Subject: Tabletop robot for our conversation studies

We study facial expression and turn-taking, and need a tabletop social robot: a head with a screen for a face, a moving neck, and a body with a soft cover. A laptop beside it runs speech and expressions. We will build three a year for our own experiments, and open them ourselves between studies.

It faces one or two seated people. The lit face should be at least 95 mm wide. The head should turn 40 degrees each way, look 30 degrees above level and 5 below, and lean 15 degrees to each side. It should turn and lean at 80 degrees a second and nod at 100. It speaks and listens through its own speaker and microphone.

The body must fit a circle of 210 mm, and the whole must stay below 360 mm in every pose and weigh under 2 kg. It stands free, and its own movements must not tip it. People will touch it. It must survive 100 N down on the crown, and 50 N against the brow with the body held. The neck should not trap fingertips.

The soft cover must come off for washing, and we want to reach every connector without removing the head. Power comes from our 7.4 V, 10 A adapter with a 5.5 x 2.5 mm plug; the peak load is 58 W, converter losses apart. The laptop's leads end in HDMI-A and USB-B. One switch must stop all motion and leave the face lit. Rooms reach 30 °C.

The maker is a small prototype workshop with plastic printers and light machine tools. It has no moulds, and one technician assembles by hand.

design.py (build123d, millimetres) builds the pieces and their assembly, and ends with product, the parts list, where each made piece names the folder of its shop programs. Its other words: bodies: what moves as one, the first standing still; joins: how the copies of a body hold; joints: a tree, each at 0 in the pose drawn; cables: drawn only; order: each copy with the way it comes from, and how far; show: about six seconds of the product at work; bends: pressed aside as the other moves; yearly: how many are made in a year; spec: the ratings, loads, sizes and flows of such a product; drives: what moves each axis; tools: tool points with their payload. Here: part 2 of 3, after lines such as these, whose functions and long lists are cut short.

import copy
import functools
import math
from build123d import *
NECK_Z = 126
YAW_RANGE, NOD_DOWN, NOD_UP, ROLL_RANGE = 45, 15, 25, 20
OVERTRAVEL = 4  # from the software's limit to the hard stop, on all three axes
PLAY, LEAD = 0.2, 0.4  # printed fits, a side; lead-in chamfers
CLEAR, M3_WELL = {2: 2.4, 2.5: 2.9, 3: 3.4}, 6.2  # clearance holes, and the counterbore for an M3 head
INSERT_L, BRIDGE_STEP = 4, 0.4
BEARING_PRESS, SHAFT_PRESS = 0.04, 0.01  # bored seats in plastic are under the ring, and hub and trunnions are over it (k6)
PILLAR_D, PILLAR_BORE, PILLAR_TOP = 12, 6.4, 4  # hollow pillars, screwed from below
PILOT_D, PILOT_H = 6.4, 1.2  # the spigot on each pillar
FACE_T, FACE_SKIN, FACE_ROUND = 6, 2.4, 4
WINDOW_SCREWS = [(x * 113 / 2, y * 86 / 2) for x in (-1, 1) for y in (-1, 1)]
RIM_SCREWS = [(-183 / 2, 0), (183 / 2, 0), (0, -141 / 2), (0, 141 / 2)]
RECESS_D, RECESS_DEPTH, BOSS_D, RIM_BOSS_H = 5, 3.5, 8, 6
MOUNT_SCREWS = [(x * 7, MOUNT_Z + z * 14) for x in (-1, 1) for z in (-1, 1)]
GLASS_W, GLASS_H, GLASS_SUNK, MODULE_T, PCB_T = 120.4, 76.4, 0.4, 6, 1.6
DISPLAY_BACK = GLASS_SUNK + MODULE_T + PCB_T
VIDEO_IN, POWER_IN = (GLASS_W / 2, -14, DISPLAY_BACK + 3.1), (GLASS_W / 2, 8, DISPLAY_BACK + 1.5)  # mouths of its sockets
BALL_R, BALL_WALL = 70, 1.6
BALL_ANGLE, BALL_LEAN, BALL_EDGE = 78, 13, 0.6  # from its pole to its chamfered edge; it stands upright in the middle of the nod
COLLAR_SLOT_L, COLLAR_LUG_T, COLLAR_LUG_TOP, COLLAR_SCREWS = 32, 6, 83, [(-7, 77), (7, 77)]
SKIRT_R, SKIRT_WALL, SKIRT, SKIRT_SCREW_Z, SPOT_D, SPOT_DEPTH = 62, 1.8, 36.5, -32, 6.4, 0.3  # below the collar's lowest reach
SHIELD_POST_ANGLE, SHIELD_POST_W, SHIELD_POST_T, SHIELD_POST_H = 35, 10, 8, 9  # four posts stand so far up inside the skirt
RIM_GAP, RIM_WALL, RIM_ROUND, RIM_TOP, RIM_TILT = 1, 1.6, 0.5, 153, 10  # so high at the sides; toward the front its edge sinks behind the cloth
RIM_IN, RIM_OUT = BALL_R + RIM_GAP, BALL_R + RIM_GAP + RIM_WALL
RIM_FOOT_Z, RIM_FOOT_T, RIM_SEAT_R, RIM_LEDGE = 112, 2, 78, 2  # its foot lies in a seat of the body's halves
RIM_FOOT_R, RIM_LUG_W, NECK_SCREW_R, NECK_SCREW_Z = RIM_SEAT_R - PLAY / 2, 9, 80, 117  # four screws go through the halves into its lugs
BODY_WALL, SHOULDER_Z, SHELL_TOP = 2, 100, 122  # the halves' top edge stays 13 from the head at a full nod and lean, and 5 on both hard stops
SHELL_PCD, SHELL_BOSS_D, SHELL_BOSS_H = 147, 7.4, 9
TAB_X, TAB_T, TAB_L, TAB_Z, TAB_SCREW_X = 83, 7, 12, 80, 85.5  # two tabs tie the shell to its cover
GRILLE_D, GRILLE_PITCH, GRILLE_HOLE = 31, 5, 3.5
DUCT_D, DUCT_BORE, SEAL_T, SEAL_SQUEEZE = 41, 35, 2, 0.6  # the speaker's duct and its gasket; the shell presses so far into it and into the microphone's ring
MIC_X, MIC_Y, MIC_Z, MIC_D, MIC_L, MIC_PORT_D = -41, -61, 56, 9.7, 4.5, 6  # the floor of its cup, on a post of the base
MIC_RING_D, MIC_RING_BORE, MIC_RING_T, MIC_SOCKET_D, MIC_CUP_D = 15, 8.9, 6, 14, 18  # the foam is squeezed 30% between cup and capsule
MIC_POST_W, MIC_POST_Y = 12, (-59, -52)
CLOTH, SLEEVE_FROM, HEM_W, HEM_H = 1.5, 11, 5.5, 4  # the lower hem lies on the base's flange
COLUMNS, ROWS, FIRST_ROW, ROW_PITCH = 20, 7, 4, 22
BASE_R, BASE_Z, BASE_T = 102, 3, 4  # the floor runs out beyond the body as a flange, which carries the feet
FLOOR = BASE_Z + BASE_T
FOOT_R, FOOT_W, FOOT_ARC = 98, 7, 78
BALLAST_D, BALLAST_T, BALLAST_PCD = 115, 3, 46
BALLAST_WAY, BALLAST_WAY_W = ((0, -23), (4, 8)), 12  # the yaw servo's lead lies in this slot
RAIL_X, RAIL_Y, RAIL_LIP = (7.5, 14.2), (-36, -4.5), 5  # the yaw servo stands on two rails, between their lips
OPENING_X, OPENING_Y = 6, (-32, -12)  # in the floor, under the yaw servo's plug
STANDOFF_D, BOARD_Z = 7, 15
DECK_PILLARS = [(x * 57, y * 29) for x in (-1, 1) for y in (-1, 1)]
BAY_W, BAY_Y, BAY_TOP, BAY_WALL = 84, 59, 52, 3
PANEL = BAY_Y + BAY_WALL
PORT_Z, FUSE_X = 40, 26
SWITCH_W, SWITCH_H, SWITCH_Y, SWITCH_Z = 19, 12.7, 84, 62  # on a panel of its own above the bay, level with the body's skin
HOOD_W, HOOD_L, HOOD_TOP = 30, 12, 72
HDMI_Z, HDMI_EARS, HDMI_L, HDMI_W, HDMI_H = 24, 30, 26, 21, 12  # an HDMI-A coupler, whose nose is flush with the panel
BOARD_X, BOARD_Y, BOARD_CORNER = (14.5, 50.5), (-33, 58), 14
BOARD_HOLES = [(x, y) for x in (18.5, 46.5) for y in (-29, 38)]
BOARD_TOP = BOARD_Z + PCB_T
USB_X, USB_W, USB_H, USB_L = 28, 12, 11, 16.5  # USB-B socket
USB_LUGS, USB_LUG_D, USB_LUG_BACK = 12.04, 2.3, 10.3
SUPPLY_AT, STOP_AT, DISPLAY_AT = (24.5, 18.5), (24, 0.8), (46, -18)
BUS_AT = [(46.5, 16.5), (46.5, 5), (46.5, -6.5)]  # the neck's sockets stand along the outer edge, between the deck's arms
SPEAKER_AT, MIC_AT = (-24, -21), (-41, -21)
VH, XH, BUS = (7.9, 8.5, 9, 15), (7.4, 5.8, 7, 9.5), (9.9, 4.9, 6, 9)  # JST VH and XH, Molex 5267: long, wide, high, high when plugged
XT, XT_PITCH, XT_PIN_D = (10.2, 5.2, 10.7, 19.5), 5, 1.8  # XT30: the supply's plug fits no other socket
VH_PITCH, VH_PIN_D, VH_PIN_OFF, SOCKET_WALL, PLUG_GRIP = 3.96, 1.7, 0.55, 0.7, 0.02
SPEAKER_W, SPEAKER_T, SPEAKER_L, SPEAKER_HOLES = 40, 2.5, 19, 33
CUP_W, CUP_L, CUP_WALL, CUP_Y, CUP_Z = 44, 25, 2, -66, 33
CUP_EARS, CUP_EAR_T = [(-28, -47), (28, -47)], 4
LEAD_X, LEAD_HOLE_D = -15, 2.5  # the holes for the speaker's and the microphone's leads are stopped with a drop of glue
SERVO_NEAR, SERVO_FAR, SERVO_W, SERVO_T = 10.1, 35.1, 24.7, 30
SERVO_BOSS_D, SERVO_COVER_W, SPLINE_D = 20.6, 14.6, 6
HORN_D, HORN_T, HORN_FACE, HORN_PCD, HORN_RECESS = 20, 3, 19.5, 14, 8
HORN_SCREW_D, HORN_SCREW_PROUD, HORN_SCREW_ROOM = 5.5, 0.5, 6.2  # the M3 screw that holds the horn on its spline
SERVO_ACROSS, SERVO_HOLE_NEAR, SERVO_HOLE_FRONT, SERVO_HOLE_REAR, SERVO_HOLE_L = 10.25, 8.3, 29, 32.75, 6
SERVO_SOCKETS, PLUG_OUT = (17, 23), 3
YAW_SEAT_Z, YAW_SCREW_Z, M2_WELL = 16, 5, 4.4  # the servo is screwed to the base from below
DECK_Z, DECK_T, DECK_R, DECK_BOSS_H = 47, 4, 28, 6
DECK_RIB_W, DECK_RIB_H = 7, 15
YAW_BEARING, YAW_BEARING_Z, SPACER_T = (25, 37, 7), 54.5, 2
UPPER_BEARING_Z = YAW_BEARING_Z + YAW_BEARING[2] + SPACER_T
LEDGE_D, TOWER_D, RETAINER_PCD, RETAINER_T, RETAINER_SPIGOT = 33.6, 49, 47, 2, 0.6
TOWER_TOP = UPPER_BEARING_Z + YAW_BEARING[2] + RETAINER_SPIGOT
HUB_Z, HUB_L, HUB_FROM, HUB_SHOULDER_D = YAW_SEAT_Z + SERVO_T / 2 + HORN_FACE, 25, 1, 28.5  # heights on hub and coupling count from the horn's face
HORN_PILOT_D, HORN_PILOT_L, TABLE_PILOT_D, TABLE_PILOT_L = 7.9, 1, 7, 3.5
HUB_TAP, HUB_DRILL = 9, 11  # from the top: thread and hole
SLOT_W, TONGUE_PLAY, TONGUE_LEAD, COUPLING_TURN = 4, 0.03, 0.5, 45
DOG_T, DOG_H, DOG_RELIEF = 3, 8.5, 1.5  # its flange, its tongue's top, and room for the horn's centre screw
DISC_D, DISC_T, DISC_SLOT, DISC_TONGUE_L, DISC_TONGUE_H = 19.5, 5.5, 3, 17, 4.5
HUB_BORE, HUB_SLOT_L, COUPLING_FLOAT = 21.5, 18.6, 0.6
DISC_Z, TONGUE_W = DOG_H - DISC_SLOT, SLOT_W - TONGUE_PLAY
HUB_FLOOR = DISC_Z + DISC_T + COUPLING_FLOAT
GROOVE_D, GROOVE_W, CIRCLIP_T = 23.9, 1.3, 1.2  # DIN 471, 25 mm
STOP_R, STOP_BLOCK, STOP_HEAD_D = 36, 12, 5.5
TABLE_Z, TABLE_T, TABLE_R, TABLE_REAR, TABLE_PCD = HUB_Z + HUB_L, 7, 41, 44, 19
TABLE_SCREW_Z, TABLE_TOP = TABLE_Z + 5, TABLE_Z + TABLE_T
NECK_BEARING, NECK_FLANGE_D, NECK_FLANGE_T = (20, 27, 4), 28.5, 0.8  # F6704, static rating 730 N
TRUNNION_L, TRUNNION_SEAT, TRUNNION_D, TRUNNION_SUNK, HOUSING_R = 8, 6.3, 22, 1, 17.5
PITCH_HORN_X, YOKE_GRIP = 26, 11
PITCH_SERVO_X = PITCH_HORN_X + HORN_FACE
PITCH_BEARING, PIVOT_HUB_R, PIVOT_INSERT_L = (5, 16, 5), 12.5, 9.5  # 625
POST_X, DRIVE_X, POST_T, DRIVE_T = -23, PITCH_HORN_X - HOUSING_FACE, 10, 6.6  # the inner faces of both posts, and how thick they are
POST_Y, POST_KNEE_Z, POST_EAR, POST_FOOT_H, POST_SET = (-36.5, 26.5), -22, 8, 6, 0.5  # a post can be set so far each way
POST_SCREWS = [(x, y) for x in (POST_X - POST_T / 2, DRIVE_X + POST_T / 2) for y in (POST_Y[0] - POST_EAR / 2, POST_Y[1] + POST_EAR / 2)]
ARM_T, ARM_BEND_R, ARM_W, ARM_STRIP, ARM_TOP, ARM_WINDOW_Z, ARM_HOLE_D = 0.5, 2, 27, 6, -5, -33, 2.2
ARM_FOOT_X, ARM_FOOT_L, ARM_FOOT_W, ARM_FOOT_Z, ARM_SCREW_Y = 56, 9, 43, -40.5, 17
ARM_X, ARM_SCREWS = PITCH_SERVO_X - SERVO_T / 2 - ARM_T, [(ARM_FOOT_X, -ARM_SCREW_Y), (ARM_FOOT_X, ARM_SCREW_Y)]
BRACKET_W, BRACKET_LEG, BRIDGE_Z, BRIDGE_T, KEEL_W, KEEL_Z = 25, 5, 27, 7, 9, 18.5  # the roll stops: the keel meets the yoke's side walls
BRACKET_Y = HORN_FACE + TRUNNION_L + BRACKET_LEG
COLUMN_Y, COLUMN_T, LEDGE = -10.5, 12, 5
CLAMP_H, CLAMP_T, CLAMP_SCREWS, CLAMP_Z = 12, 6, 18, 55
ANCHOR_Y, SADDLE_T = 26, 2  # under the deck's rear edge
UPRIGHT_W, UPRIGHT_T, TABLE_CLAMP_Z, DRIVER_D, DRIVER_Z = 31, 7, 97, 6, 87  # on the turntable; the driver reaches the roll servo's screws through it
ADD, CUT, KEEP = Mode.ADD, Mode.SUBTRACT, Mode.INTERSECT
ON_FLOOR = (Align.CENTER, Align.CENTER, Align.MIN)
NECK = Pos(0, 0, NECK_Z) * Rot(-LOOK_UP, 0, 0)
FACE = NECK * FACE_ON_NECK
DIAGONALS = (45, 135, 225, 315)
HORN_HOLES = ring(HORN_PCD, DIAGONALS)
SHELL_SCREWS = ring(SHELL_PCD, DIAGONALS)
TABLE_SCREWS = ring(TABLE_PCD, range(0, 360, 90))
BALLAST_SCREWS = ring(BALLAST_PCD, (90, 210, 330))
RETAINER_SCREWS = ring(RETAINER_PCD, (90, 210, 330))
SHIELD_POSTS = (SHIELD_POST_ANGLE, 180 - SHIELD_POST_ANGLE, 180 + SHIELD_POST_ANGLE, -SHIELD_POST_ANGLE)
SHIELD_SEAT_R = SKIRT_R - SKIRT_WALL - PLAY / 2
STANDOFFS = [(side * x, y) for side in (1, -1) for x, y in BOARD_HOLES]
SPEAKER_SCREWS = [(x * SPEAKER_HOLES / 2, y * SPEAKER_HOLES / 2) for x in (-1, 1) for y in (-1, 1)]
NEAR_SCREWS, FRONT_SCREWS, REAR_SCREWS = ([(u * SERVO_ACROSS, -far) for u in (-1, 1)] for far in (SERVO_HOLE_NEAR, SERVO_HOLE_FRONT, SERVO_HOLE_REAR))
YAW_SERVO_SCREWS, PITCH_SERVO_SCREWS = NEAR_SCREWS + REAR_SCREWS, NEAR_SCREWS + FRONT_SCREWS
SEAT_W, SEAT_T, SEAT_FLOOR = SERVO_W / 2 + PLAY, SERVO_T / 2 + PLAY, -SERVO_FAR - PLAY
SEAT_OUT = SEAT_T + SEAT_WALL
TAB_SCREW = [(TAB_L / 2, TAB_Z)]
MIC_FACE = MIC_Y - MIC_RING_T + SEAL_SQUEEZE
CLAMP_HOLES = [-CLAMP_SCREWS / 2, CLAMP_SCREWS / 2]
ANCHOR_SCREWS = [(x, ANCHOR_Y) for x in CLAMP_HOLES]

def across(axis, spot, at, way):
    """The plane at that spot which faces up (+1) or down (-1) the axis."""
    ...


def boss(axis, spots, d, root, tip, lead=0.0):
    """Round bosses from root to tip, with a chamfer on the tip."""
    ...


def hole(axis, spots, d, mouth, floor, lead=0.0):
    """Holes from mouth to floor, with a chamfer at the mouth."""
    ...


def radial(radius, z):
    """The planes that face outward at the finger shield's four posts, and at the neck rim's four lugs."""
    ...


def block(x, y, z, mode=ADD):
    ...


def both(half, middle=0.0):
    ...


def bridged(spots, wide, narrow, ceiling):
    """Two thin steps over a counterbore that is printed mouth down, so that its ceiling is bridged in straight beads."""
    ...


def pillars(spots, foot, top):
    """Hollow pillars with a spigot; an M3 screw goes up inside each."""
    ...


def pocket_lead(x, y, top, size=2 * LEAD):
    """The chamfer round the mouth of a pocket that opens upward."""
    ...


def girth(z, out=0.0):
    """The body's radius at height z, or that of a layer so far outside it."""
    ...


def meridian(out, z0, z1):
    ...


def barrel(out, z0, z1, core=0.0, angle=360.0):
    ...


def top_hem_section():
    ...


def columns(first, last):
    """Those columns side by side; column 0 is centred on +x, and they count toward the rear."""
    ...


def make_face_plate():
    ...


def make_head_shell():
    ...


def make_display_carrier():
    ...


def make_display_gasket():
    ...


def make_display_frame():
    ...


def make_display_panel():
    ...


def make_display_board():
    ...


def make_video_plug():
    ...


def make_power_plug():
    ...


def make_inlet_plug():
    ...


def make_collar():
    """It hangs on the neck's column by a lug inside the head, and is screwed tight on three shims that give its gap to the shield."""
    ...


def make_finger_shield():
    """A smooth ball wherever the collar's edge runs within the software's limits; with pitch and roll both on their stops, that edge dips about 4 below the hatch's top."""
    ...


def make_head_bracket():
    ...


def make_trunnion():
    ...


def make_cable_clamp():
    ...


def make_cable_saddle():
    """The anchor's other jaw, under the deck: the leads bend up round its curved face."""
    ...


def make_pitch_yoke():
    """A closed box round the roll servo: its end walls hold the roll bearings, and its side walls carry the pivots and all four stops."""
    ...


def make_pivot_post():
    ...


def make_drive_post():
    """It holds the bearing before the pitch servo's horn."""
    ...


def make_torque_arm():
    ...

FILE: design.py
def make_turntable():
    with BuildPart() as part:
        with BuildSketch(Plane.XY.offset(TABLE_Z)):
            Circle(TABLE_R)
            for angle in SHIELD_POSTS:
                Rectangle(SKIRT_R, SHIELD_POST_W + 2, rotation=angle, align=(Align.MIN, Align.CENTER))
            for x, _ in POST_SCREWS[::2]:
                with Locations((x, sum(POST_Y) / 2)):
                    RectangleRounded(POST_T + 4, POST_Y[1] - POST_Y[0] + 2 * POST_EAR + 4, 2)
            for x, y in ARM_SCREWS:
                SlotCenterPoint((x / 2, y), (x, y), BOSS_D + 1)
        extrude(amount=TABLE_T)
        with BuildSketch(Plane.YZ) as upright:  # seat of the cable clamp
            with Locations((TABLE_REAR, TABLE_Z)):
                Rectangle(UPRIGHT_T, TABLE_CLAMP_Z + CLAMP_H / 2 - TABLE_Z, align=(Align.MAX, Align.MIN))
            fillet(upright.vertices().group_by(Axis.Y)[-1], 3)
        extrude(amount=UPRIGHT_W / 2, both=True)
        hole("y", [(x, DRIVER_Z) for x, _ in REAR_SCREWS], DRIVER_D, TABLE_REAR, TABLE_REAR - UPRIGHT_T)
        boss("z", ARM_SCREWS, BOSS_D, TABLE_TOP, NECK_Z + ARM_FOOT_Z)
        block((POST_X + POST_SET, POST_X + POST_SET + 2), both(20), (TABLE_TOP, TABLE_TOP + 2))  # guides the pivot post
        for outside, high in ((SKIRT_R, NECK_Z - SKIRT), (SHIELD_SEAT_R, NECK_Z - SKIRT + SHIELD_POST_H)):  # the finger shield stands on a step of each post
            with BuildSketch(Plane.XY.offset(TABLE_TOP)):
                for angle in SHIELD_POSTS:
                    Rectangle(BALL_R, SHIELD_POST_W, rotation=angle, align=(Align.MIN, Align.CENTER))
                Circle(outside, mode=KEEP)
                Circle(SHIELD_SEAT_R - SHIELD_POST_T, mode=CUT)
            extrude(amount=high - TABLE_TOP)
        chamfer([e for e in part.edges().filter_by(GeomType.CIRCLE) if abs(e.radius - SHIELD_SEAT_R) < 0.01 and e.arc_center.Z > NECK_Z - SKIRT + 1], 2 * LEAD)
        with Locations(*radial(SHIELD_SEAT_R, NECK_Z + SKIRT_SCREW_Z)):
            Cylinder(2, 2 * (INSERT_L + 2), mode=CUT)
        hole("z", [(0, 0)], TABLE_PILOT_D + PLAY, TABLE_Z, TABLE_TOP, LEAD)
        hole("z", TABLE_SCREWS, M3_WELL, TABLE_TOP, TABLE_SCREW_Z)
        hole("z", TABLE_SCREWS, CLEAR[3], TABLE_Z, TABLE_TOP)
        hole("z", POST_SCREWS, 4, TABLE_TOP, TABLE_Z, LEAD / 2)
        hole("z", ARM_SCREWS, 4, NECK_Z + ARM_FOOT_Z, TABLE_Z, LEAD / 2)
        hole("z", [(0, -STOP_R)], CLEAR[3], TABLE_Z, TABLE_TOP)
        hole("y", [(x, TABLE_CLAMP_Z) for x in CLAMP_HOLES], 3.5, TABLE_REAR, TABLE_REAR - UPRIGHT_T, LEAD / 2)
    return part.part


def hub_profile():
    """(diameter, height) from the lower end up."""
    bore, seat = YAW_BEARING[0] + SHAFT_PRESS, UPPER_BEARING_Z + YAW_BEARING[2] - HUB_Z
    high, edge = HUB_L + TABLE_PILOT_L, 0.3
    return [(bore - 2 * edge, HUB_FROM), (bore, HUB_FROM + edge), (bore, seat), (HUB_SHOULDER_D, seat), (HUB_SHOULDER_D, HUB_L), (TABLE_PILOT_D, HUB_L), (TABLE_PILOT_D, high - 0.5), (TABLE_PILOT_D - 1, high)]


def make_yaw_hub():
    outline = [(d / 2, z) for d, z in hub_profile()]
    with BuildPart() as part:
        with BuildSketch(Plane.XZ):
            Polygon((0, outline[-1][1]), (0, outline[0][1]), *outline, align=None)
            with Locations((GROOVE_D / 2, YAW_BEARING_Z - HUB_Z)):
                Rectangle(2, GROOVE_W, align=(Align.MIN, Align.MAX), mode=CUT)
        revolve(axis=Axis.Z)
        hole("z", [(0, 0)], HUB_BORE, HUB_FROM, HUB_FLOOR, TONGUE_LEAD)
        with BuildSketch(Plane.XY.offset(HUB_FLOOR)):
            SlotOverall(HUB_SLOT_L, SLOT_W, rotation=COUPLING_TURN + 90)
        extrude(amount=DISC_TONGUE_H, mode=CUT)
        hole("z", TABLE_SCREWS, 3, HUB_L, HUB_L - HUB_TAP)
        hole("z", TABLE_SCREWS, 2.5, HUB_L, HUB_L - HUB_DRILL)
    return part.part


def dog_profile():
    """(diameter, height) from the pilot in the horn up."""
    edge = 0.3
    return [(HORN_PILOT_D - 2 * edge, -HORN_PILOT_L), (HORN_PILOT_D, edge - HORN_PILOT_L), (HORN_PILOT_D, 0), (HORN_D, 0), (HORN_D, DOG_H)]


def make_coupling_dog():
    with BuildPart() as part:
        with BuildSketch(Plane.XZ):
            Polygon((0, DOG_H), (0, -HORN_PILOT_L), *[(d / 2, z) for d, z in dog_profile()], align=None)
        revolve(axis=Axis.Z)
        for side in (-1, 1):
            block(both(HORN_D), (side * TONGUE_W / 2, side * HORN_D), (DOG_T, DOG_H), CUT)
        with BuildSketch(Plane.YZ), Locations(*[(y, DOG_H) for y in both(TONGUE_W / 2)]):
            RegularPolygon(TONGUE_LEAD, 4)
        extrude(amount=HORN_D, both=True, mode=CUT)
        hole("z", [(0, 0)], HORN_SCREW_ROOM, -HORN_PILOT_L, DOG_RELIEF)
        hole("z", HORN_HOLES, CLEAR[3], 0, DOG_T)
    return part.part


def make_coupling_disc():
    """It slides along the dog's tongue, and square to that in the hub's slot."""
    with BuildPart() as part:
        Cylinder(DISC_D / 2, DISC_T, align=ON_FLOOR)
        with BuildSketch(Plane.XY.offset(DISC_T)):
            SlotOverall(DISC_TONGUE_L, TONGUE_W, rotation=90)
        extrude(amount=DISC_TONGUE_H)
        chamfer(part.edges().group_by(Axis.Z)[-1], TONGUE_LEAD)
        block(both(DISC_D), both(SLOT_W / 2), (0, DISC_SLOT), CUT)
    return part.part


def make_bearing_spacer():
    return tube(YAW_BEARING[1] - 2 * PLAY, LEDGE_D - 1, 0, SPACER_T)


def make_bearing_retainer():
    with BuildPart() as part:
        with BuildSketch():
            Circle(TOWER_D / 2)
            with Locations(*RETAINER_SCREWS):
                Circle(BOSS_D / 2)
        extrude(amount=RETAINER_T)
        boss("z", [(0, 0)], YAW_BEARING[1] - 2 * PLAY, 0, -RETAINER_SPIGOT, LEAD / 2)
        hole("z", [(0, 0)], LEDGE_D - 1, RETAINER_T, -RETAINER_SPIGOT)
        hole("z", RETAINER_SCREWS, CLEAR[3], 0, RETAINER_T)
    return part.part


def make_deck():
    """Four arms round the bearings' tower. The neck's leads are anchored between the rear ones, and are unplugged between those on the right."""
    top = DECK_Z + DECK_T
    with BuildPart() as part:
        with BuildSketch(Plane.XY.offset(DECK_Z)):
            Circle(DECK_R)
            for x, y in DECK_PILLARS:
                SlotCenterPoint((x / 2, y / 2), (x, y), PILLAR_D + 1)
        extrude(amount=DECK_T)
        with BuildSketch(Plane.XY.offset(DECK_Z)), Locations((0, ANCHOR_Y - 1)):  # seat of the leads' anchor
            RectangleRounded(BRACKET_W + 2, CLAMP_H, 2)
        extrude(amount=DECK_BOSS_H)
        with BuildSketch(Plane.XY.offset(top)):  # a rib from the tower to each pillar
            for x, y in DECK_PILLARS:
                Rectangle(math.hypot(x, y) - PILLAR_D / 2 + 2.5, DECK_RIB_W, rotation=math.degrees(math.atan2(y, x)), align=(Align.MIN, Align.CENTER))
        extrude(amount=DECK_RIB_H)
        boss("z", [(0, 0)], TOWER_D, top, TOWER_TOP)
        boss("z", RETAINER_SCREWS, BOSS_D, top, TOWER_TOP)
        with BuildSketch(Plane.XY.offset(DECK_Z)):  # the stop screw's head meets these blocks
            for side in (-1, 1):
                with Locations(Rot(0, 0, side * (YAW_RANGE + OVERTRAVEL)) * Pos(side * (STOP_HEAD_D + STOP_BLOCK) / 2, -STOP_R)):
                    RectangleRounded(STOP_BLOCK, STOP_BLOCK, 1.5)
        extrude(amount=TABLE_Z - 0.7 - DECK_Z)
        boss("z", DECK_PILLARS, PILLAR_D, top, DECK_Z + DECK_BOSS_H)
        hole("z", [(0, 0)], YAW_BEARING[1] - BEARING_PRESS, TOWER_TOP, YAW_BEARING_Z, LEAD)
        hole("z", [(0, 0)], LEDGE_D, DECK_Z, YAW_BEARING_Z, LEAD)
        hole("z", ANCHOR_SCREWS, 3.5, DECK_Z, DECK_Z + DECK_BOSS_H, LEAD / 2)
        hole("z", RETAINER_SCREWS, 4, TOWER_TOP, TOWER_TOP - INSERT_L - 2, LEAD / 2)
        hole("z", DECK_PILLARS, 4, DECK_Z + DECK_BOSS_H, DECK_Z, LEAD / 2)
        hole("z", DECK_PILLARS, PILOT_D + 2 * PLAY, DECK_Z, DECK_Z + PILOT_H, LEAD)
        bridged(DECK_PILLARS, PILOT_D + 2 * PLAY, 4.1, DECK_Z + PILOT_H)
    return part.part


# ---- Body
def half_shell(side):
    """The barrel's front (-1) or rear (1) half; each comes off sideways, with the head in place."""
    ledge = RIM_SEAT_R - RIM_LEDGE
    seat = [(RIM_SEAT_R + LEAD, SHELL_TOP), (RIM_SEAT_R, SHELL_TOP - LEAD), (RIM_SEAT_R, RIM_FOOT_Z), (ledge, RIM_FOOT_Z), (ledge, RIM_FOOT_Z - BODY_WALL)]  # for the neck rim
    with BuildPart() as part:
        with BuildSketch(Plane.XZ):
            with BuildLine():
                outside = ThreePointArc(*meridian(0, FLOOR, SHELL_TOP))
                inside = ThreePointArc(*meridian(-BODY_WALL, FLOOR, SHOULDER_Z))
                Polyline(outside @ 1, *seat, inside @ 1)
                Line(inside @ 0, outside @ 0)
            make_face()
        revolve(axis=Axis.Z)
        with BuildSketch(Plane.XY.offset(FLOOR)):  # bosses for the base's screws
            with PolarLocations(SHELL_PCD / 2, 4, DIAGONALS[0]):
                Circle(SHELL_BOSS_D / 2)
                Rectangle(girth(FLOOR, -0.4) - SHELL_PCD / 2, SHELL_BOSS_D - 2, align=(Align.MIN, Align.CENTER))
        extrude(amount=SHELL_BOSS_H)
        hole("z", SHELL_SCREWS, 4, FLOOR, FLOOR + INSERT_L + 2, LEAD / 2)
        with Locations(*radial(NECK_SCREW_R, NECK_SCREW_Z)):  # the neck rim's screws, sunk under the sleeve
            Cylinder(M3_WELL / 2, 2 * BODY_WALL + 1, align=ON_FLOOR, mode=CUT)
            Cylinder(CLEAR[3] / 2, 2 * BODY_WALL + 1, mode=CUT)
        block(both(100), (0, side * 100), both(200), KEEP)
    return part.part


def make_body_shell():
    duct = CUP_Y - SPEAKER_T - SEAL_T + SEAL_SQUEEZE
    grille = [(GRILLE_PITCH * (i + j / 2), GRILLE_PITCH * j * math.sin(math.radians(60))) for i in range(-4, 5) for j in range(-4, 5)]
    with BuildPart() as inside:  # speaker and microphone each have a sealed way out
        boss("y", [(0, CUP_Z)], DUCT_D, duct, -100)
        hole("y", [(0, CUP_Z)], DUCT_BORE, duct, -100)
        boss("y", [(MIC_X, MIC_Z)], MIC_CUP_D, MIC_FACE, -100)
        for side in (-1, 1):
            block((side * (TAB_X - TAB_T), side * 100), (-TAB_L, 0), both(TAB_L / 2, TAB_Z))
            block((side * (TAB_X - TAB_T), side * TAB_X), (0, TAB_L), both(TAB_L / 2, TAB_Z))
        add(barrel(-BODY_WALL / 2, FLOOR, SHOULDER_Z), mode=KEEP)
    with BuildPart() as part:
        add(half_shell(-1))
        add(inside.part)
        hole("y", [(x, CUP_Z + z) for x, z in grille if math.hypot(x, z) < GRILLE_D / 2], GRILLE_HOLE, duct, -100)
        hole("y", [(MIC_X, MIC_Z)], MIC_PORT_D, MIC_FACE, -100)
        for side in (-1, 1):
            hole("x", TAB_SCREW, 4, side * TAB_X, side * (TAB_X - TAB_T), LEAD / 2)
    return part.part


def make_body_cover():
    with BuildPart() as pads:
        for side in (-1, 1):
            block((side * TAB_X, side * 100), (0, TAB_L), both(TAB_L / 2, TAB_Z))
        add(barrel(-BODY_WALL / 2, FLOOR, SHOULDER_Z), mode=KEEP)
    with BuildPart() as part:
        add(half_shell(1))
        add(pads.part)
        for wide, top in ((BAY_W, BAY_TOP), (HOOD_W, HOOD_TOP)):  # notches for the rear bay and the stop switch
            block(both(wide / 2 + LEAD), (0, 100), (0, top + LEAD), CUT)
        for side in (-1, 1):
            hole("x", TAB_SCREW, CLEAR[3], side * TAB_X, side * 100)
            hole("x", TAB_SCREW, M3_WELL, side * TAB_SCREW_X, side * 100)
    return part.part


def make_neck_rim():
    """Straight below the ball's equator, so that it is lowered over the collar; it also ties the body's halves together."""
    foot, edge = RIM_FOOT_Z - NECK_Z, RIM_TOP - NECK_Z
    with BuildPart() as part:
        with BuildSketch(Plane.XZ) as section:
            Circle(RIM_OUT)
            Rectangle(2 * RIM_OUT, -foot, align=(Align.CENTER, Align.MAX))
            with Locations((0, foot)):
                Rectangle(RIM_FOOT_R, RIM_FOOT_T, align=Align.MIN)
                Rectangle(RIM_FOOT_R, 2 * edge - foot, align=Align.MIN, mode=KEEP)
            Circle(RIM_IN, mode=CUT)
            Rectangle(2 * RIM_IN, -foot, align=(Align.CENTER, Align.MAX), mode=CUT)
            chamfer(section.vertices().group_by(Axis.Y)[0].sort_by(Axis.X)[-1], LEAD)
        revolve(axis=Axis.Z)
        with Locations(Pos(0, 0, edge) * Rot(RIM_TILT, 0, 0)):
            Cylinder(RIM_FOOT_R, RIM_OUT, align=ON_FLOOR, mode=CUT)
        fillet(part.faces().filter_by(GeomType.PLANE).sort_by(Axis.Z)[-1].edges(), RIM_ROUND)
        with BuildSketch(Plane.XY.offset(foot + RIM_FOOT_T)):  # lugs
            for angle in SHIELD_POSTS:
                Rectangle(RIM_SEAT_R, RIM_LUG_W, rotation=angle, align=(Align.MIN, Align.CENTER))
            Circle(RIM_FOOT_R, mode=KEEP)
            Circle(RIM_IN + RIM_WALL / 2, mode=CUT)
        extrude(amount=SHELL_TOP - LEAD - RIM_FOOT_Z - RIM_FOOT_T)
        with Locations(*radial(RIM_FOOT_R, NECK_SCREW_Z - NECK_Z)):
            Cylinder(2, 2 * (INSERT_L + 1.2), mode=CUT)
    return part.part


def make_base():
    half, ports = BAY_W / 2, [(-USB_X, BOARD_TOP + USB_H / 2), (USB_X, BOARD_TOP + USB_H / 2)]
    with BuildPart() as bay:
        block(both(half), (BAY_Y, 100), (FLOOR, BAY_TOP))
        block(both(half - BAY_WALL), (PANEL, 100), (FLOOR, BAY_TOP - BAY_WALL), CUT)
        add(barrel(-BODY_WALL, FLOOR, BAY_TOP + 1), mode=KEEP)
        block(both(HOOD_W / 2), (SWITCH_Y - HOOD_L, SWITCH_Y), (BAY_TOP, HOOD_TOP))  # the stop switch's panel, between two cheeks
        block(both(HOOD_W / 2 - BAY_WALL), (SWITCH_Y - HOOD_L, SWITCH_Y - BAY_WALL), (BAY_TOP, HOOD_TOP), CUT)
        block(both((SWITCH_W + PLAY) / 2), both(BAY_WALL, SWITCH_Y), both((SWITCH_H + PLAY) / 2, SWITCH_Z), CUT)
        with BuildSketch(Plane.XZ.offset(-PANEL)):
            with Locations(*ports):
                Rectangle(USB_W + 0.8, USB_H + 0.8)
            with Locations((0, HDMI_Z)):
                RectangleRounded(HDMI_W + 2 * LEAD, HDMI_H + 2 * LEAD, 2)
        extrude(amount=BAY_WALL, mode=CUT)
        hole("y", [(0, PORT_Z)], 8.3, PANEL, BAY_Y)
        hole("y", [(FUSE_X, PORT_Z)], 12.3, PANEL, BAY_Y)
        hole("y", [(x, HDMI_Z) for x in both(HDMI_EARS / 2)], CLEAR[3], PANEL, BAY_Y)
    with BuildPart() as part:
        boss("z", [(0, 0)], 2 * BASE_R, FLOOR, BASE_Z, LEAD)
        with BuildSketch(Plane.XY.offset(FLOOR)) as spigot:  # for the body shell
            Circle(girth(FLOOR, -BODY_WALL) - PLAY)
            Circle(girth(FLOOR, -BODY_WALL) - PLAY - 2, mode=CUT)
            with Locations(*[(x + math.copysign(2, x), y) for x, y in SHELL_SCREWS]):  # the bosses slide in from front and rear
                Rectangle(SHELL_BOSS_D + 2 * LEAD + 4, 30, mode=CUT)
            with Locations((0, BAY_Y - 10)):
                Rectangle(2 * BASE_R, BASE_R, align=(Align.CENTER, Align.MIN), mode=CUT)
            fillet([v for v in spigot.vertices() if abs(v.Y) > 1], 0.6)
        extrude(amount=2.4)
        add(bay.part)
        block(both(MIC_POST_W / 2, MIC_X), MIC_POST_Y, (FLOOR, MIC_Z))  # the microphone's post, with a cup that is closed behind
        boss("y", [(MIC_X, MIC_Z)], MIC_CUP_D, MIC_POST_Y[1], MIC_FACE + 0.5)
        hole("y", [(MIC_X, MIC_Z)], MIC_SOCKET_D, MIC_FACE + 0.5, MIC_Y, LEAD)
        hole("y", [(MIC_X, MIC_Z)], LEAD_HOLE_D, MIC_Y, MIC_POST_Y[1])
        pillars(DECK_PILLARS, BASE_Z, DECK_Z)
        boss("z", STANDOFFS, STANDOFF_D, FLOOR, BOARD_Z)
        boss("z", CUP_EARS, BOSS_D, FLOOR, BOARD_Z)
        hole("z", STANDOFFS, 3.5, BOARD_Z, BOARD_Z - INSERT_L - 2, LEAD / 2)
        hole("z", CUP_EARS, 4, BOARD_Z, BOARD_Z - INSERT_L - 2, LEAD / 2)
        hole("z", SHELL_SCREWS + BALLAST_SCREWS, CLEAR[3], BASE_Z, FLOOR)
        for side in (-1, 1):
            block([side * x for x in RAIL_X], RAIL_Y, (FLOOR, YAW_SEAT_Z + RAIL_LIP))
        block(both(SEAT_W), RAIL_Y, (YAW_SEAT_Z, YAW_SEAT_Z + RAIL_LIP), CUT)
        pocket_lead(both(SEAT_W), RAIL_Y, YAW_SEAT_Z + RAIL_LIP, LEAD)
        hole("z", [(0, 0)], SERVO_BOSS_D + 2 * PLAY, YAW_SEAT_Z, YAW_SEAT_Z - 1.4)
        hole("z", YAW_SERVO_SCREWS, M2_WELL, BASE_Z, YAW_SCREW_Z)
        bridged(YAW_SERVO_SCREWS, M2_WELL, CLEAR[2] + 0.1, YAW_SCREW_Z)
        hole("z", YAW_SERVO_SCREWS, CLEAR[2], BASE_Z, YAW_SEAT_Z)
        block(both(OPENING_X), OPENING_Y, (BASE_Z, FLOOR), CUT)
    return part.part


def make_foot():
    with BuildPart() as part:
        with BuildSketch():
            with BuildLine(mode=Mode.PRIVATE):
                middle = CenterArc((0, 0), FOOT_R, -FOOT_ARC / 2, FOOT_ARC)
            SlotArc(middle, FOOT_W)
        extrude(amount=BASE_Z, dir=(0, 0, 1))
    return part.part

def ballast_outline():
    """A disc with room for the yaw servo's rails and for the standoffs, which also locate it."""
    with BuildSketch() as sketch:
        Circle(BALLAST_D / 2)
        for x, y in STANDOFFS + CUP_EARS:
            if math.hypot(x, y) < BALLAST_D / 2 - 8:
                with Locations((x, y)):
                    Circle(STANDOFF_D / 2 + 0.5, mode=CUT)
            else:
                SlotCenterPoint((1.1 * x, 1.1 * y), (x, y), BOSS_D + 2, mode=CUT)
        SlotArc(Edge.make_line(*BALLAST_WAY), BALLAST_WAY_W, mode=CUT)
        with Locations((0, sum(RAIL_Y) / 2)):
            RectangleRounded(2 * RAIL_X[1] + 1.6, RAIL_Y[1] - RAIL_Y[0] + 1.6, 1, mode=CUT)
        with Locations((0, BOARD_HOLES[0][1])):
            Rectangle(2 * BOARD_HOLES[0][0], STANDOFF_D + 1, mode=CUT)
    return sketch.sketch


def make_ballast():
    with BuildPart() as part:
        extrude(ballast_outline(), BALLAST_T)
        hole("z", BALLAST_SCREWS, 3, 0, BALLAST_T)
    return part.part


def make_speaker_cup():  # z runs back from the speaker's frame, y down
    with BuildPart() as part:
        with BuildSketch():
            RectangleRounded(CUP_W, CUP_W, 4)
        extrude(amount=CUP_L)
        with BuildSketch():
            RectangleRounded(SPEAKER_W - 2, SPEAKER_W - 2, 2)
            with Locations(*SPEAKER_SCREWS):
                Circle(BOSS_D / 2, mode=CUT)
        extrude(amount=CUP_L - CUP_WALL, mode=CUT)
        seat = CUP_Z - BOARD_Z
        for x, y in CUP_EARS:
            block((math.copysign(CUP_W / 2 - 1, x), x + math.copysign(4.5, x)), (seat - CUP_EAR_T, seat), (y - CUP_Y - 5, CUP_L))
        hole("y", [(x, y - CUP_Y) for x, y in CUP_EARS], CLEAR[3], seat - CUP_EAR_T, seat)
        hole("z", SPEAKER_SCREWS, 3.5, 0, INSERT_L + 2, LEAD / 2)
        hole("z", [(LEAD_X, 0)], LEAD_HOLE_D, CUP_L, CUP_L - CUP_WALL)
    return part.part


def make_microphone_ring():
    return tube(MIC_RING_D, MIC_RING_BORE, 0, MIC_RING_T)


def make_speaker_gasket():
    return tube(DUCT_D, DUCT_BORE, 0, SEAL_T)


def board_outline(side):
    (x0, x1), (y0, y1) = BOARD_X, BOARD_Y
    return [(side * x, y) for x, y in ((x0, y0), (x1, y0), (x1, y1 - BOARD_CORNER), (x1 - BOARD_CORNER, y1), (x0, y1))][::side]


def bare_board(side):
    with BuildPart() as part:
        with BuildSketch():
            Polygon(*board_outline(side), align=None)
        extrude(amount=PCB_T)
        hole("z", [(side * x, y) for x, y in BOARD_HOLES], 2.7, 0, PCB_T)
        hole("z", [(x, PANEL - USB_LUG_BACK) for x in both(USB_LUGS / 2, side * USB_X)], USB_LUG_D, 0, PCB_T)
    return part.part


def make_servo_board():
    with BuildPart() as part:
        add(bare_board(1))
        hole("z", [(pin, SUPPLY_AT[1]) for pin in both(XT_PITCH / 2, SUPPLY_AT[0])], XT_PIN_D, 0, PCB_T)
        hole("z", [(pin, STOP_AT[1] + VH_PIN_OFF) for pin in both(VH_PITCH / 2, STOP_AT[0])], VH_PIN_D, 0, PCB_T)
    return part.part


def make_audio_board():
    return bare_board(-1)


# ---- Sleeve: two rectangles of stretch plush, which is sold by the metre with its bobbles. They are sewn into a tube between two
# hems with elastic in them, and are stretched over the barrel; they are drawn as worn.
def make_sleeve_front():
    with BuildPart() as part:
        add(columns(-COLUMNS // 2, 0))
        block(both(100), (-100, 0), both(200), KEEP)
    return part.part


def make_sleeve_back():
    with BuildPart() as part:
        add(columns(0, COLUMNS // 2))
        block(both(100), (0, 100), both(200), KEEP)
        for wide, top in ((BAY_W, BAY_TOP - BAY_WALL), (HOOD_W, HOOD_TOP)):  # slit and turned in round the rear bay and the stop switch
            block(both(wide / 2), (0, 100), (0, top), CUT)
    return part.part


def make_top_hem():
    with BuildPart() as part:
        revolve(top_hem_section(), Axis.Z)
    return part.part


def make_bottom_hem():
    """The rear half; the front half is the same, turned round."""
    with BuildPart() as part:
        with BuildSketch(Plane.XZ):
            with Locations((girth(SLEEVE_FROM), 0)):
                RectangleRounded(HEM_W, HEM_H, 1, align=(Align.MIN, Align.MIN))
        revolve(axis=Axis.Z)
        block(both(100), (0, 100), both(100), KEEP)
    return part.part


# ---- Bought parts
def make_servo_case():
    half = SERVO_T / 2
    with BuildPart() as part:
        with BuildSketch():
            with Locations(((SERVO_FAR - SERVO_NEAR) / 2, 0)):
                RectangleRounded(SERVO_FAR + SERVO_NEAR, SERVO_W, 2)
        extrude(amount=half, both=True)
        for way in (1, -1):
            boss("z", [(0, 0)], SERVO_BOSS_D, way * half, way * (half + 1))
        boss("z", [(0, 0)], SPLINE_D, -half, -half - 4, LEAD)
        block((SERVO_SOCKETS[1] + 3.5, SERVO_FAR), both(SERVO_COVER_W / 2), (-half - 4, -half))
        hole("z", [(0, 0)], SPLINE_D + 0.1, half + 1, half - 4.2)
        for way, far in ((1, SERVO_HOLE_FRONT), (-1, SERVO_HOLE_REAR)):
            hole("z", [(x, y) for x in (SERVO_HOLE_NEAR, far) for y in both(SERVO_ACROSS)], 2, way * half, way * (half - SERVO_HOLE_L))
        for x in SERVO_SOCKETS:
            block(both(BUS[1] / 2 - SOCKET_WALL, x), both(BUS[0] / 2 - SOCKET_WALL), (-half, -half + BUS[3] - 1 - PLUG_OUT), CUT)
    return part.part


def make_servo_horn():
    with BuildPart() as part:
        boss("z", [(0, 0)], HORN_D, HORN_FACE - HORN_T, HORN_FACE, 0.3)
        boss("z", [(0, 0)], SPLINE_D, HORN_FACE - HORN_T, SERVO_T / 2 - 4)
        hole("z", HORN_HOLES, 3, HORN_FACE, HORN_FACE - HORN_T)
        hole("z", [(0, 0)], HORN_RECESS, HORN_FACE, HORN_FACE - 1.5)
        boss("z", [(0, 0)], HORN_SCREW_D, HORN_FACE - 1.5, HORN_FACE + HORN_SCREW_PROUD, LEAD)  # the head of its centre screw
    return part.part


def make_idler_disc():
    with BuildPart() as part:
        boss("z", [(0, 0)], HORN_D, HORN_T - HORN_FACE, -HORN_FACE, 0.3)
        hole("z", HORN_HOLES, 3, -HORN_FACE, HORN_T - HORN_FACE)
        hole("z", [(0, 0)], SPLINE_D + 0.1, -HORN_FACE, HORN_T - HORN_FACE)
    return part.part


def tube(outside, inside, z0, z1):
    with BuildPart() as part:
        boss("z", [(0, 0)], outside, z0, z1)
        hole("z", [(0, 0)], inside, z0, z1)
    return part.part


def make_inner_ring(bore, outside, width):
    return tube(bore + 0.32 * (outside - bore), bore, 0, width)


def make_outer_ring(bore, outside, width):
    with BuildPart() as part:
        add(tube(outside, bore + 0.32 * (outside - bore) + 0.1, 0, width))
        hole("z", [(0, 0)], outside - 0.3 * (outside - bore), 0, 0.3)
        hole("z", [(0, 0)], outside - 0.3 * (outside - bore), width, width - 0.3)
    return part.part


def make_flanged_ring():
    with BuildPart() as part:
        add(make_outer_ring(*NECK_BEARING))
        add(tube(NECK_FLANGE_D, NECK_BEARING[1] - 1, NECK_BEARING[2] - NECK_FLANGE_T, NECK_BEARING[2]))
    return part.part


def make_circlip():
    with BuildPart() as part:
        with BuildSketch():
            with Locations((0, 0.6)):
                Circle(GROOVE_D / 2 + 2.4)
            with Locations((-3, -13.6), (3, -13.6)):
                Circle(2.2)
                Circle(1, mode=CUT)
            Circle(GROOVE_D / 2, mode=CUT)
            Rectangle(2, GROOVE_D, align=(Align.CENTER, Align.MAX), mode=CUT)
        extrude(amount=CIRCLIP_T)
    return part.part


@functools.cache
def make_screw(d, length):
    """ISO 4762."""
    head, key = {2: (3.8, 1.5), 2.5: (4.5, 2), 3: (5.5, 2.5), 5: (8.5, 4)}[d]
    with BuildPart() as part:
        boss("z", [(0, 0)], head, 0, d, 0.08 * d)
        boss("z", [(0, 0)], d, 0, -length, 0.12 * d)
        with BuildSketch(Plane.XY.offset(d)):
            RegularPolygon(key / 2, 6, major_radius=False)
        extrude(amount=-0.55 * d, mode=CUT)
    return part.part


@functools.cache
def make_button_screw(length):
    """ISO 7380, M3."""
    with BuildPart() as part:
        with BuildSketch(Plane.XZ):
            with BuildLine():
                Polyline((1.15, 1.65), (0, 1.65), (0, -length), (1.15, -length), (1.5, 0.35 - length), (1.5, 0), (2.85, 0), (2.85, 0.25))
                RadiusArc((2.85, 0.25), (1.15, 1.65), -3.5)
            make_face()
        revolve(axis=Axis.Z)
        with BuildSketch(Plane.XY.offset(1.65)):
            RegularPolygon(1, 6, major_radius=False)
        extrude(amount=-1, mode=CUT)
    return part.part


@functools.cache
def make_insert(d, length=INSERT_L):
    return tube(d + 1, d, -length, 0)


def make_nut(d, flats, high):
    with BuildPart() as part:
        with BuildSketch():
            RegularPolygon(flats / 2, 6, major_radius=False)
            Circle(d / 2, mode=CUT)
        extrude(amount=high)
    return part.part


def make_jack():
    with BuildPart() as part:
        boss("z", [(0, 0)], 10, 0, 2, 0.3)
        boss("z", [(0, 0)], 8, 0, -8)
        boss("z", [(0, 0)], 6.5, -8, -13)
        hole("z", [(0, 0)], 5.6, 2, -7)
        boss("z", [(0, 0)], 2.5, -7, 0)
    return part.part


def make_switch():
    with BuildPart() as part:
        block(both(10.5), both(7.5), (0, 2))
        block(both(SWITCH_W / 2), both(SWITCH_H / 2), (-11, 0))
        for side in (-1, 1):  # spring clips behind the panel
            with BuildSketch(Plane.XZ):
                Polygon(*[(side * (SWITCH_W / 2 + x), z) for x, z in ((0, -BAY_WALL), (0, -8), (0.6, -BAY_WALL))][::side], align=None)
            extrude(amount=3, both=True)
        for x in both(3.5):
            block(both(0.4, x), both(2.4), (-17, -11))
        with BuildSketch(Plane.XZ):
            Polygon((-8.3, 2), (8.3, 2), (8.3, 5), (0, 3.1), (-8.3, 3.1), align=None)
        extrude(amount=5, both=True)
    return part.part


def make_fuse_holder():
    with BuildPart() as part:
        boss("z", [(0, 0)], 15, 0, 2, 0.3)
        boss("z", [(0, 0)], 12, 2, 9, 0.8)
        boss("z", [(0, 0)], 12, 0, -10)
        boss("z", [(0, 0)], 9.5, -10, -27)
        block(both(0.4), both(1.5), (-32, -27))
        block((4, 5.6), both(1.5), (-22, -18))
        block(both(6), both(0.6), (7.5, 9), CUT)
    return part.part


def make_video_socket():
    with BuildPart() as part:
        with BuildSketch():
            SlotOverall(HDMI_EARS + 8, 9)
        extrude(amount=-6)
        with BuildSketch(Plane.XY.offset(BAY_WALL)):
            RectangleRounded(HDMI_W, HDMI_H, 2)
        extrude(amount=-HDMI_L)
        for mouth, deep in ((BAY_WALL, -9), (BAY_WALL - HDMI_L, 9)):  # HDMI-A at both ends
            block(both(7), both(2.3), (mouth, mouth + deep), CUT)
        hole("z", [(x, 0) for x in both(HDMI_EARS / 2)], 3, 0, -6)
    return part.part


def make_usb_socket():
    with BuildPart() as part:
        block(both(USB_W / 2), (-USB_L, 0), (0, USB_H))
        block(both(4.25), (-9, 0), both(3.9, USB_H / 2), CUT)
        block(both(2.8), (-9, -0.5), both(1.6, USB_H / 2))
    return part.part


@functools.cache
def make_socket(long, wide, high, plugged):
    with BuildPart() as part:
        Box(long, wide, high, align=ON_FLOOR)
        block(both(long / 2 - SOCKET_WALL), both(wide / 2 - SOCKET_WALL), (1, high), CUT)
        block(both(1), (0, wide), (high / 2, high), CUT)  # keyway
    return part.part


@functools.cache
def make_plug(long, wide, high, plugged):
    with BuildPart() as part:
        block(both(long / 2 - SOCKET_WALL + PLUG_GRIP), both(wide / 2 - SOCKET_WALL + PLUG_GRIP), (1, plugged))
        block(both(1), (0, wide / 2), (high, plugged))  # key
    return part.part


def make_speaker():
    with BuildPart() as part:
        with BuildSketch():
            RectangleRounded(SPEAKER_W + 1, SPEAKER_W + 1, 4)
        extrude(amount=-SPEAKER_T)
        Cone(18, 11, 9, align=ON_FLOOR)
        boss("z", [(0, 0)], 24, 9, SPEAKER_L - SPEAKER_T, 0.5)
        with Locations((0, 0, -SPEAKER_T)):
            Cone(17, 6, 7, align=ON_FLOOR, mode=CUT)
        block((LEAD_X - 1.5, -10), both(5), (5, 7))  # terminals
        hole("z", SPEAKER_SCREWS, CLEAR[2.5], 0, -SPEAKER_T)
    return part.part


def make_microphone():
    with BuildPart() as part:
        boss("z", [(0, 0)], MIC_D, MIC_L, 0, 0.3)
    return part.part


def seats(axis, spots, at, way):
    """Places for screws or inserts whose heads look up (+1) or down (-1) the axis."""
    return [across(axis, spot, at, way).location for spot in spots]


def raised(spots):
    return [(u, NECK_Z + z) for u, z in spots]


YAW_SERVO = Plane((0, 0, YAW_SEAT_Z + SERVO_T / 2), x_dir=(0, -1, 0), z_dir=(0, 0, 1)).location
COUPLING = Pos(0, 0, HUB_Z) * Rot(0, 0, COUPLING_TURN)
PITCH_SERVO = Plane((PITCH_SERVO_X, 0, NECK_Z), x_dir=(0, 0, -1), z_dir=(-1, 0, 0)).location
PITCH_HORN = NECK * Plane((PITCH_SERVO_X, 0, 0), x_dir=(0, 0, -1), z_dir=(-1, 0, 0)).location
ROLL_SERVO = NECK * Plane((0, 0, 0), x_dir=(0, 0, -1), z_dir=(0, -1, 0)).location
IN_SERVO = Pos(SERVO_SOCKETS[1], 0, BUS[3] - SERVO_T / 2 - PLUG_OUT) * Rot(180, 0, 0) * Rot(0, 0, 90)
PIVOT = across("x", (0, NECK_Z), POST_X, -1).location
CUP = Pos(0, CUP_Y, CUP_Z) * Rot(-90, 0, 0)
MIC = across("y", (MIC_X, MIC_Z), MIC_Y, -1).location
TRUNNIONS = [at * Pos(0, 0, HORN_FACE) for at in (PITCH_HORN, ROLL_SERVO, ROLL_SERVO * Rot(180, 0, 0))]
NECK_BEARINGS = [at * Pos(0, 0, TRUNNION_SEAT - NECK_BEARING[2]) for at in TRUNNIONS]
CLAMPS = [across("y", (0, TABLE_CLAMP_Z), TABLE_REAR, 1).location, NECK * across("y", (0, CLAMP_Z), COLUMN_Y, 1).location]
SADDLE = across("z", (0, ANCHOR_Y), DECK_Z, -1).location
ANCHOR = SADDLE * Pos(0, 0, SADDLE_T)


def on_panel(x, z, y=PANEL, way=1):
    return across("y", (x, z), y, way).location


def on_board(*spots, turn=0):
    return [Pos(x, y, BOARD_TOP) * Rot(0, 0, turn) for x, y in spots]


if __name__ == "__main__":
    case, horn, foot, usb, clamp = make_servo_case(), make_servo_horn(), make_foot(), make_usb_socket(), make_cable_clamp()
    assembly = Compound(children=[
        Location() * make_base(),  # Base-1
        *[Rot(0, 0, turn) * foot for turn in range(0, 360, 90)],  # Foot
        Pos(0, 0, FLOOR) * make_ballast(),  # Ballast-1
        *[at * make_button_screw(8) for at in seats("z", BALLAST_SCREWS, BASE_Z, -1)],  # Ballast screw
        *[at * make_insert(2.5) for at in seats("z", STANDOFFS, BOARD_Z, 1)],  # Board insert
        *[at * make_insert(3) for at in seats("z", CUP_EARS, BOARD_Z, 1)],  # Cup insert
        Pos(0, 0, BOARD_Z) * make_servo_board(),  # Servo board-1
        Pos(0, 0, BOARD_Z) * make_audio_board(),  # Audio board-1
        *[at * make_screw(2.5, 6) for at in seats("z", STANDOFFS, BOARD_TOP, 1)],  # Board screw
        *[at * usb for at in on_board((USB_X, PANEL), (-USB_X, PANEL))],  # USB socket
        on_board(SUPPLY_AT)[0] * make_socket(*XT),  # XT socket-1
        on_board(SUPPLY_AT)[0] * make_plug(*XT),  # XT plug-1
        on_board(STOP_AT)[0] * make_socket(*VH),  # VH socket-1
        on_board(STOP_AT)[0] * make_plug(*VH),  # VH plug-1
        *[at * make_socket(*XH) for at in on_board(DISPLAY_AT, turn=90) + on_board(SPEAKER_AT, MIC_AT)],  # XH socket
        *[at * make_plug(*XH) for at in on_board(DISPLAY_AT, turn=90) + on_board(SPEAKER_AT, MIC_AT)],  # XH plug
        *[at * make_socket(*BUS) for at in on_board(*BUS_AT, turn=90)],  # Bus socket
        *[at * make_plug(*BUS) for at in on_board(*BUS_AT, turn=90) + [servo * IN_SERVO for servo in (YAW_SERVO, PITCH_SERVO, ROLL_SERVO)]],  # Bus plug
        on_panel(0, PORT_Z) * make_jack(),  # Power jack-1
        on_panel(0, PORT_Z, BAY_Y, -1) * make_nut(8, 13, 4),  # Jack nut-1
        on_panel(0, SWITCH_Z, SWITCH_Y) * make_switch(),  # Stop switch-1
        on_panel(FUSE_X, PORT_Z) * Rot(0, 0, 90) * make_fuse_holder(),  # Fuse holder-1
        on_panel(FUSE_X, PORT_Z, BAY_Y, -1) * make_nut(12, 18, 6),  # Fuse nut-1
        on_panel(0, HDMI_Z, BAY_Y) * make_video_socket(),  # Video socket-1
        *[on_panel(x, HDMI_Z) * make_button_screw(8) for x in both(HDMI_EARS / 2)],  # Socket screw
        Pos(0, PANEL - HDMI_L, HDMI_Z) * make_inlet_plug(),  # Inlet plug-1
        CUP * make_speaker_cup(),  # Speaker cup-1
        CUP * make_speaker(),  # Speaker-1
        CUP * Pos(0, 0, -SPEAKER_T - SEAL_T) * make_speaker_gasket(),  # Speaker gasket-1
        *[CUP * at * make_insert(2.5) for at in seats("z", SPEAKER_SCREWS, 0, -1)],  # Speaker insert
        *[CUP * at * make_screw(2.5, 6) for at in seats("z", SPEAKER_SCREWS, -SPEAKER_T, -1)],  # Speaker screw
        *[at * make_screw(3, 8) for at in seats("z", CUP_EARS, BOARD_Z + CUP_EAR_T, 1)],  # Cup screw
        Location() * make_deck(),  # Deck-1
        *[at * make_insert(3) for at in seats("z", DECK_PILLARS, DECK_Z + DECK_BOSS_H, 1) + seats("z", RETAINER_SCREWS, TOWER_TOP, 1)],  # Deck insert
        *[at * make_screw(3, 10) for at in seats("z", DECK_PILLARS, DECK_Z - PILLAR_TOP, -1)],  # Deck screw
        *[at * case for at in (YAW_SERVO, PITCH_SERVO, ROLL_SERVO)],  # Servo case
        *[at * horn for at in (COUPLING * Pos(0, 0, -HORN_FACE), PITCH_HORN, ROLL_SERVO)],  # Servo horn
        *[at * make_screw(2, 16) for at in seats("z", YAW_SERVO_SCREWS, YAW_SCREW_Z, -1)],  # Yaw servo screw
        COUPLING * make_coupling_dog(),  # Coupling dog-1
        *[COUPLING * at * make_button_screw(6) for at in seats("z", HORN_HOLES, DOG_T, 1)],  # Dog screw
        COUPLING * Pos(0, 0, DISC_Z) * make_coupling_disc(),  # Coupling disc-1
        *[Pos(0, 0, z) * make_outer_ring(*YAW_BEARING) for z in (YAW_BEARING_Z, UPPER_BEARING_Z)],  # Yaw bearing outer
        *[Pos(0, 0, z) * make_inner_ring(*YAW_BEARING) for z in (YAW_BEARING_Z, UPPER_BEARING_Z)],  # Yaw bearing inner
        Pos(0, 0, UPPER_BEARING_Z - SPACER_T) * make_bearing_spacer(),  # Bearing spacer-1
        Pos(0, 0, TOWER_TOP) * make_bearing_retainer(),  # Bearing retainer-1
        *[at * make_button_screw(6) for at in seats("z", RETAINER_SCREWS, TOWER_TOP + RETAINER_T, 1)],  # Retainer screw
        Pos(0, 0, HUB_Z) * make_yaw_hub(),  # Yaw hub-1
        Pos(0, 0, YAW_BEARING_Z - GROOVE_W) * make_circlip(),  # Circlip-1
        Location() * make_turntable(),  # Turntable-1
        *[at * make_screw(3, 12) for at in seats("z", TABLE_SCREWS, TABLE_SCREW_Z, 1)],  # Table screw
        *[at * make_insert(3) for at in seats("z", POST_SCREWS, TABLE_TOP, 1) + seats("z", ARM_SCREWS, NECK_Z + ARM_FOOT_Z, 1)],  # Turntable insert
        seats("z", [(0, -STOP_R)], TABLE_Z, -1)[0] * make_screw(3, 10),  # Stop screw-1
        Pos(0, -STOP_R, TABLE_TOP) * make_nut(3, 5.5, 2.4),  # Stop nut-1
        Pos(0, 0, NECK_Z) * make_torque_arm(),  # Torque arm-1
        *[at * make_screw(2, 5) for at in seats("x", raised(PITCH_SERVO_SCREWS), ARM_X, -1)],  # Pitch servo screw
        *[at * make_button_screw(6) for at in seats("z", ARM_SCREWS, NECK_Z + ARM_FOOT_Z + ARM_T, 1)],  # Arm screw
        Pos(0, 0, NECK_Z) * make_pivot_post(),  # Pivot post-1
        Pos(0, 0, NECK_Z) * make_drive_post(),  # Drive post-1
        *[at * make_screw(3, 10) for at in seats("z", POST_SCREWS, TABLE_TOP + POST_FOOT_H, 1)],  # Post screw
        PIVOT * make_outer_ring(*PITCH_BEARING),  # Pitch bearing outer-1
        PIVOT * make_inner_ring(*PITCH_BEARING),  # Pitch bearing inner-1
        PIVOT * Pos(0, 0, PITCH_BEARING[2]) * make_screw(5, 12),  # Pivot screw-1
        NECK * make_pitch_yoke(),  # Pitch yoke-1
        PIVOT * make_insert(5, PIVOT_INSERT_L),  # Pivot insert-1
        *[at * make_trunnion() for at in TRUNNIONS],  # Trunnion
        *[at * make_flanged_ring() for at in NECK_BEARINGS],  # Neck bearing outer
        *[at * make_inner_ring(*NECK_BEARING) for at in NECK_BEARINGS],  # Neck bearing inner
        *[NECK * at * make_button_screw(14) for at in seats("x", HORN_HOLES, PITCH_HORN_X - YOKE_GRIP, -1)],  # Yoke screw
        *[NECK * at * make_screw(2, 8) for at in seats("y", FRONT_SCREWS, -SEAT_OUT, -1) + seats("y", REAR_SCREWS, SEAT_OUT, 1)],  # Roll servo screw
        ROLL_SERVO * make_idler_disc(),  # Idler disc-1
        NECK * make_head_bracket(),  # Head bracket-1
        *[NECK * at * make_screw(3, 16) for way in (-1, 1) for at in seats("y", HORN_HOLES, way * BRACKET_Y, way)],  # Bracket screw
        *[at * clamp for at in (*CLAMPS, ANCHOR)],  # Cable clamp
        SADDLE * make_cable_saddle(),  # Cable saddle-1
        *[at * Pos(x, 0, 0) * make_insert(2.5) for at in (*CLAMPS, SADDLE) for x in CLAMP_HOLES],  # Clamp insert
        *[at * Pos(x, 0, CLAMP_T) * make_screw(2.5, 10) for at in CLAMPS for x in CLAMP_HOLES],  # Clamp screw
        *[ANCHOR * Pos(x, 0, CLAMP_T) * make_screw(2.5, 12) for x in CLAMP_HOLES],  # Anchor screw
        Pos(0, 0, NECK_Z) * make_finger_shield(),  # Finger shield-1
        *[at * make_insert(3) for at in radial(SHIELD_SEAT_R - PLAY / 2, NECK_Z + SKIRT_SCREW_Z)],  # Shield insert
        *[at * make_button_screw(6) for at in radial(SKIRT_R - SPOT_DEPTH, NECK_Z + SKIRT_SCREW_Z)],  # Shield screw
        NECK * Rot(BALL_LEAN, 0, 0) * make_collar(),  # Collar-1
        *[NECK * at * make_insert(3) for at in seats("y", COLLAR_SCREWS, COLUMN_Y - COLUMN_T, -1)],  # Collar insert
        *[NECK * at * make_screw(3, 10) for at in seats("y", COLLAR_SCREWS, COLUMN_Y - COLUMN_T - COLLAR_LUG_T, -1)],  # Collar screw
        Location() * make_body_shell(),  # Body shell-1
        Location() * make_body_cover(),  # Body cover-1
        Pos(0, 0, NECK_Z) * make_neck_rim(),  # Neck rim-1
        *[at * make_insert(3) for at in radial(RIM_FOOT_R - PLAY / 2, NECK_SCREW_Z)],  # Neck insert
        *[at * make_button_screw(6) for at in radial(NECK_SCREW_R, NECK_SCREW_Z)],  # Neck screw
        *[at * make_insert(3) for way in (-1, 1) for at in seats("x", TAB_SCREW, way * TAB_X, way)],  # Tab insert
        *[at * make_button_screw(6) for way in (-1, 1) for at in seats("x", TAB_SCREW, way * TAB_SCREW_X, way)],  # Tab screw
        *[at * make_insert(3) for at in seats("z", SHELL_SCREWS, FLOOR, -1)],  # Shell insert
        *[at * make_button_screw(8) for at in seats("z", SHELL_SCREWS, BASE_Z, -1)],  # Shell screw
        MIC * make_microphone_ring(),  # Microphone ring-1
        MIC * make_microphone(),  # Microphone-1
        Location() * make_sleeve_front(),  # Sleeve front-1
        Location() * make_sleeve_back(),  # Sleeve back-1
        Location() * make_top_hem(),  # Top hem-1
        *[Pos(0, 0, SLEEVE_FROM - HEM_H) * Rot(0, 0, turn) * make_bottom_hem() for turn in (180, 0)],  # Bottom hem
        FACE * make_head_shell(),  # Head shell-1
        *[NECK * at * make_insert(3) for at in seats("y", MOUNT_SCREWS, COLUMN_Y, -1)],  # Mount insert
        *[NECK * at * make_screw(3, 16) for at in seats("y", MOUNT_SCREWS, COLUMN_Y - COLUMN_T, -1)],  # Mount screw
        *[FACE * at * make_insert(2.5) for at in seats("z", RIM_SCREWS, FACE_T, -1)],  # Rim insert
        FACE * make_face_plate(),  # Face plate-1
        *[FACE * at * make_screw(2.5, 8) for at in seats("z", RIM_SCREWS, RECESS_DEPTH, -1)],  # Rim screw
        *[FACE * at * make_screw(2.5, 10) for at in seats("z", WINDOW_SCREWS, RECESS_DEPTH, -1)],  # Window screw
        FACE * make_display_frame(),  # Display frame-1
        FACE * make_display_panel(),  # Display panel-1
        FACE * make_display_board(),  # Display board-1
        FACE * Pos(0, 0, DISPLAY_BACK) * make_display_gasket(),  # Display gasket-1
        FACE * Pos(0, 0, DISPLAY_BACK) * make_display_carrier(),  # Display carrier-1
        *[FACE * at * make_insert(2.5) for at in seats("z", WINDOW_SCREWS, DISPLAY_BACK, -1)],  # Carrier insert
        FACE * Pos(*VIDEO_IN) * make_video_plug(),  # Video plug-1
        FACE * Pos(*POWER_IN) * make_power_plug(),  # Power plug-1
    ])


# ---- The product
def each(name, *numbers):
    """each("Foot", 4) gives all four copies, each("Foot", 2, 3) the second to the third."""
    first, last = (1, *numbers)[-2:]
    return [f"{name}-{k}" for k in range(first, last + 1)]


def made(name, material, finish, **more):
    return {name: {"folder": name.lower().replace(" ", "_"), "material": material, "finish": finish, **more}}


def bought(what, finish, *names, **more):
    return {name: {"bought": what, "finish": finish, **more} for name in names}
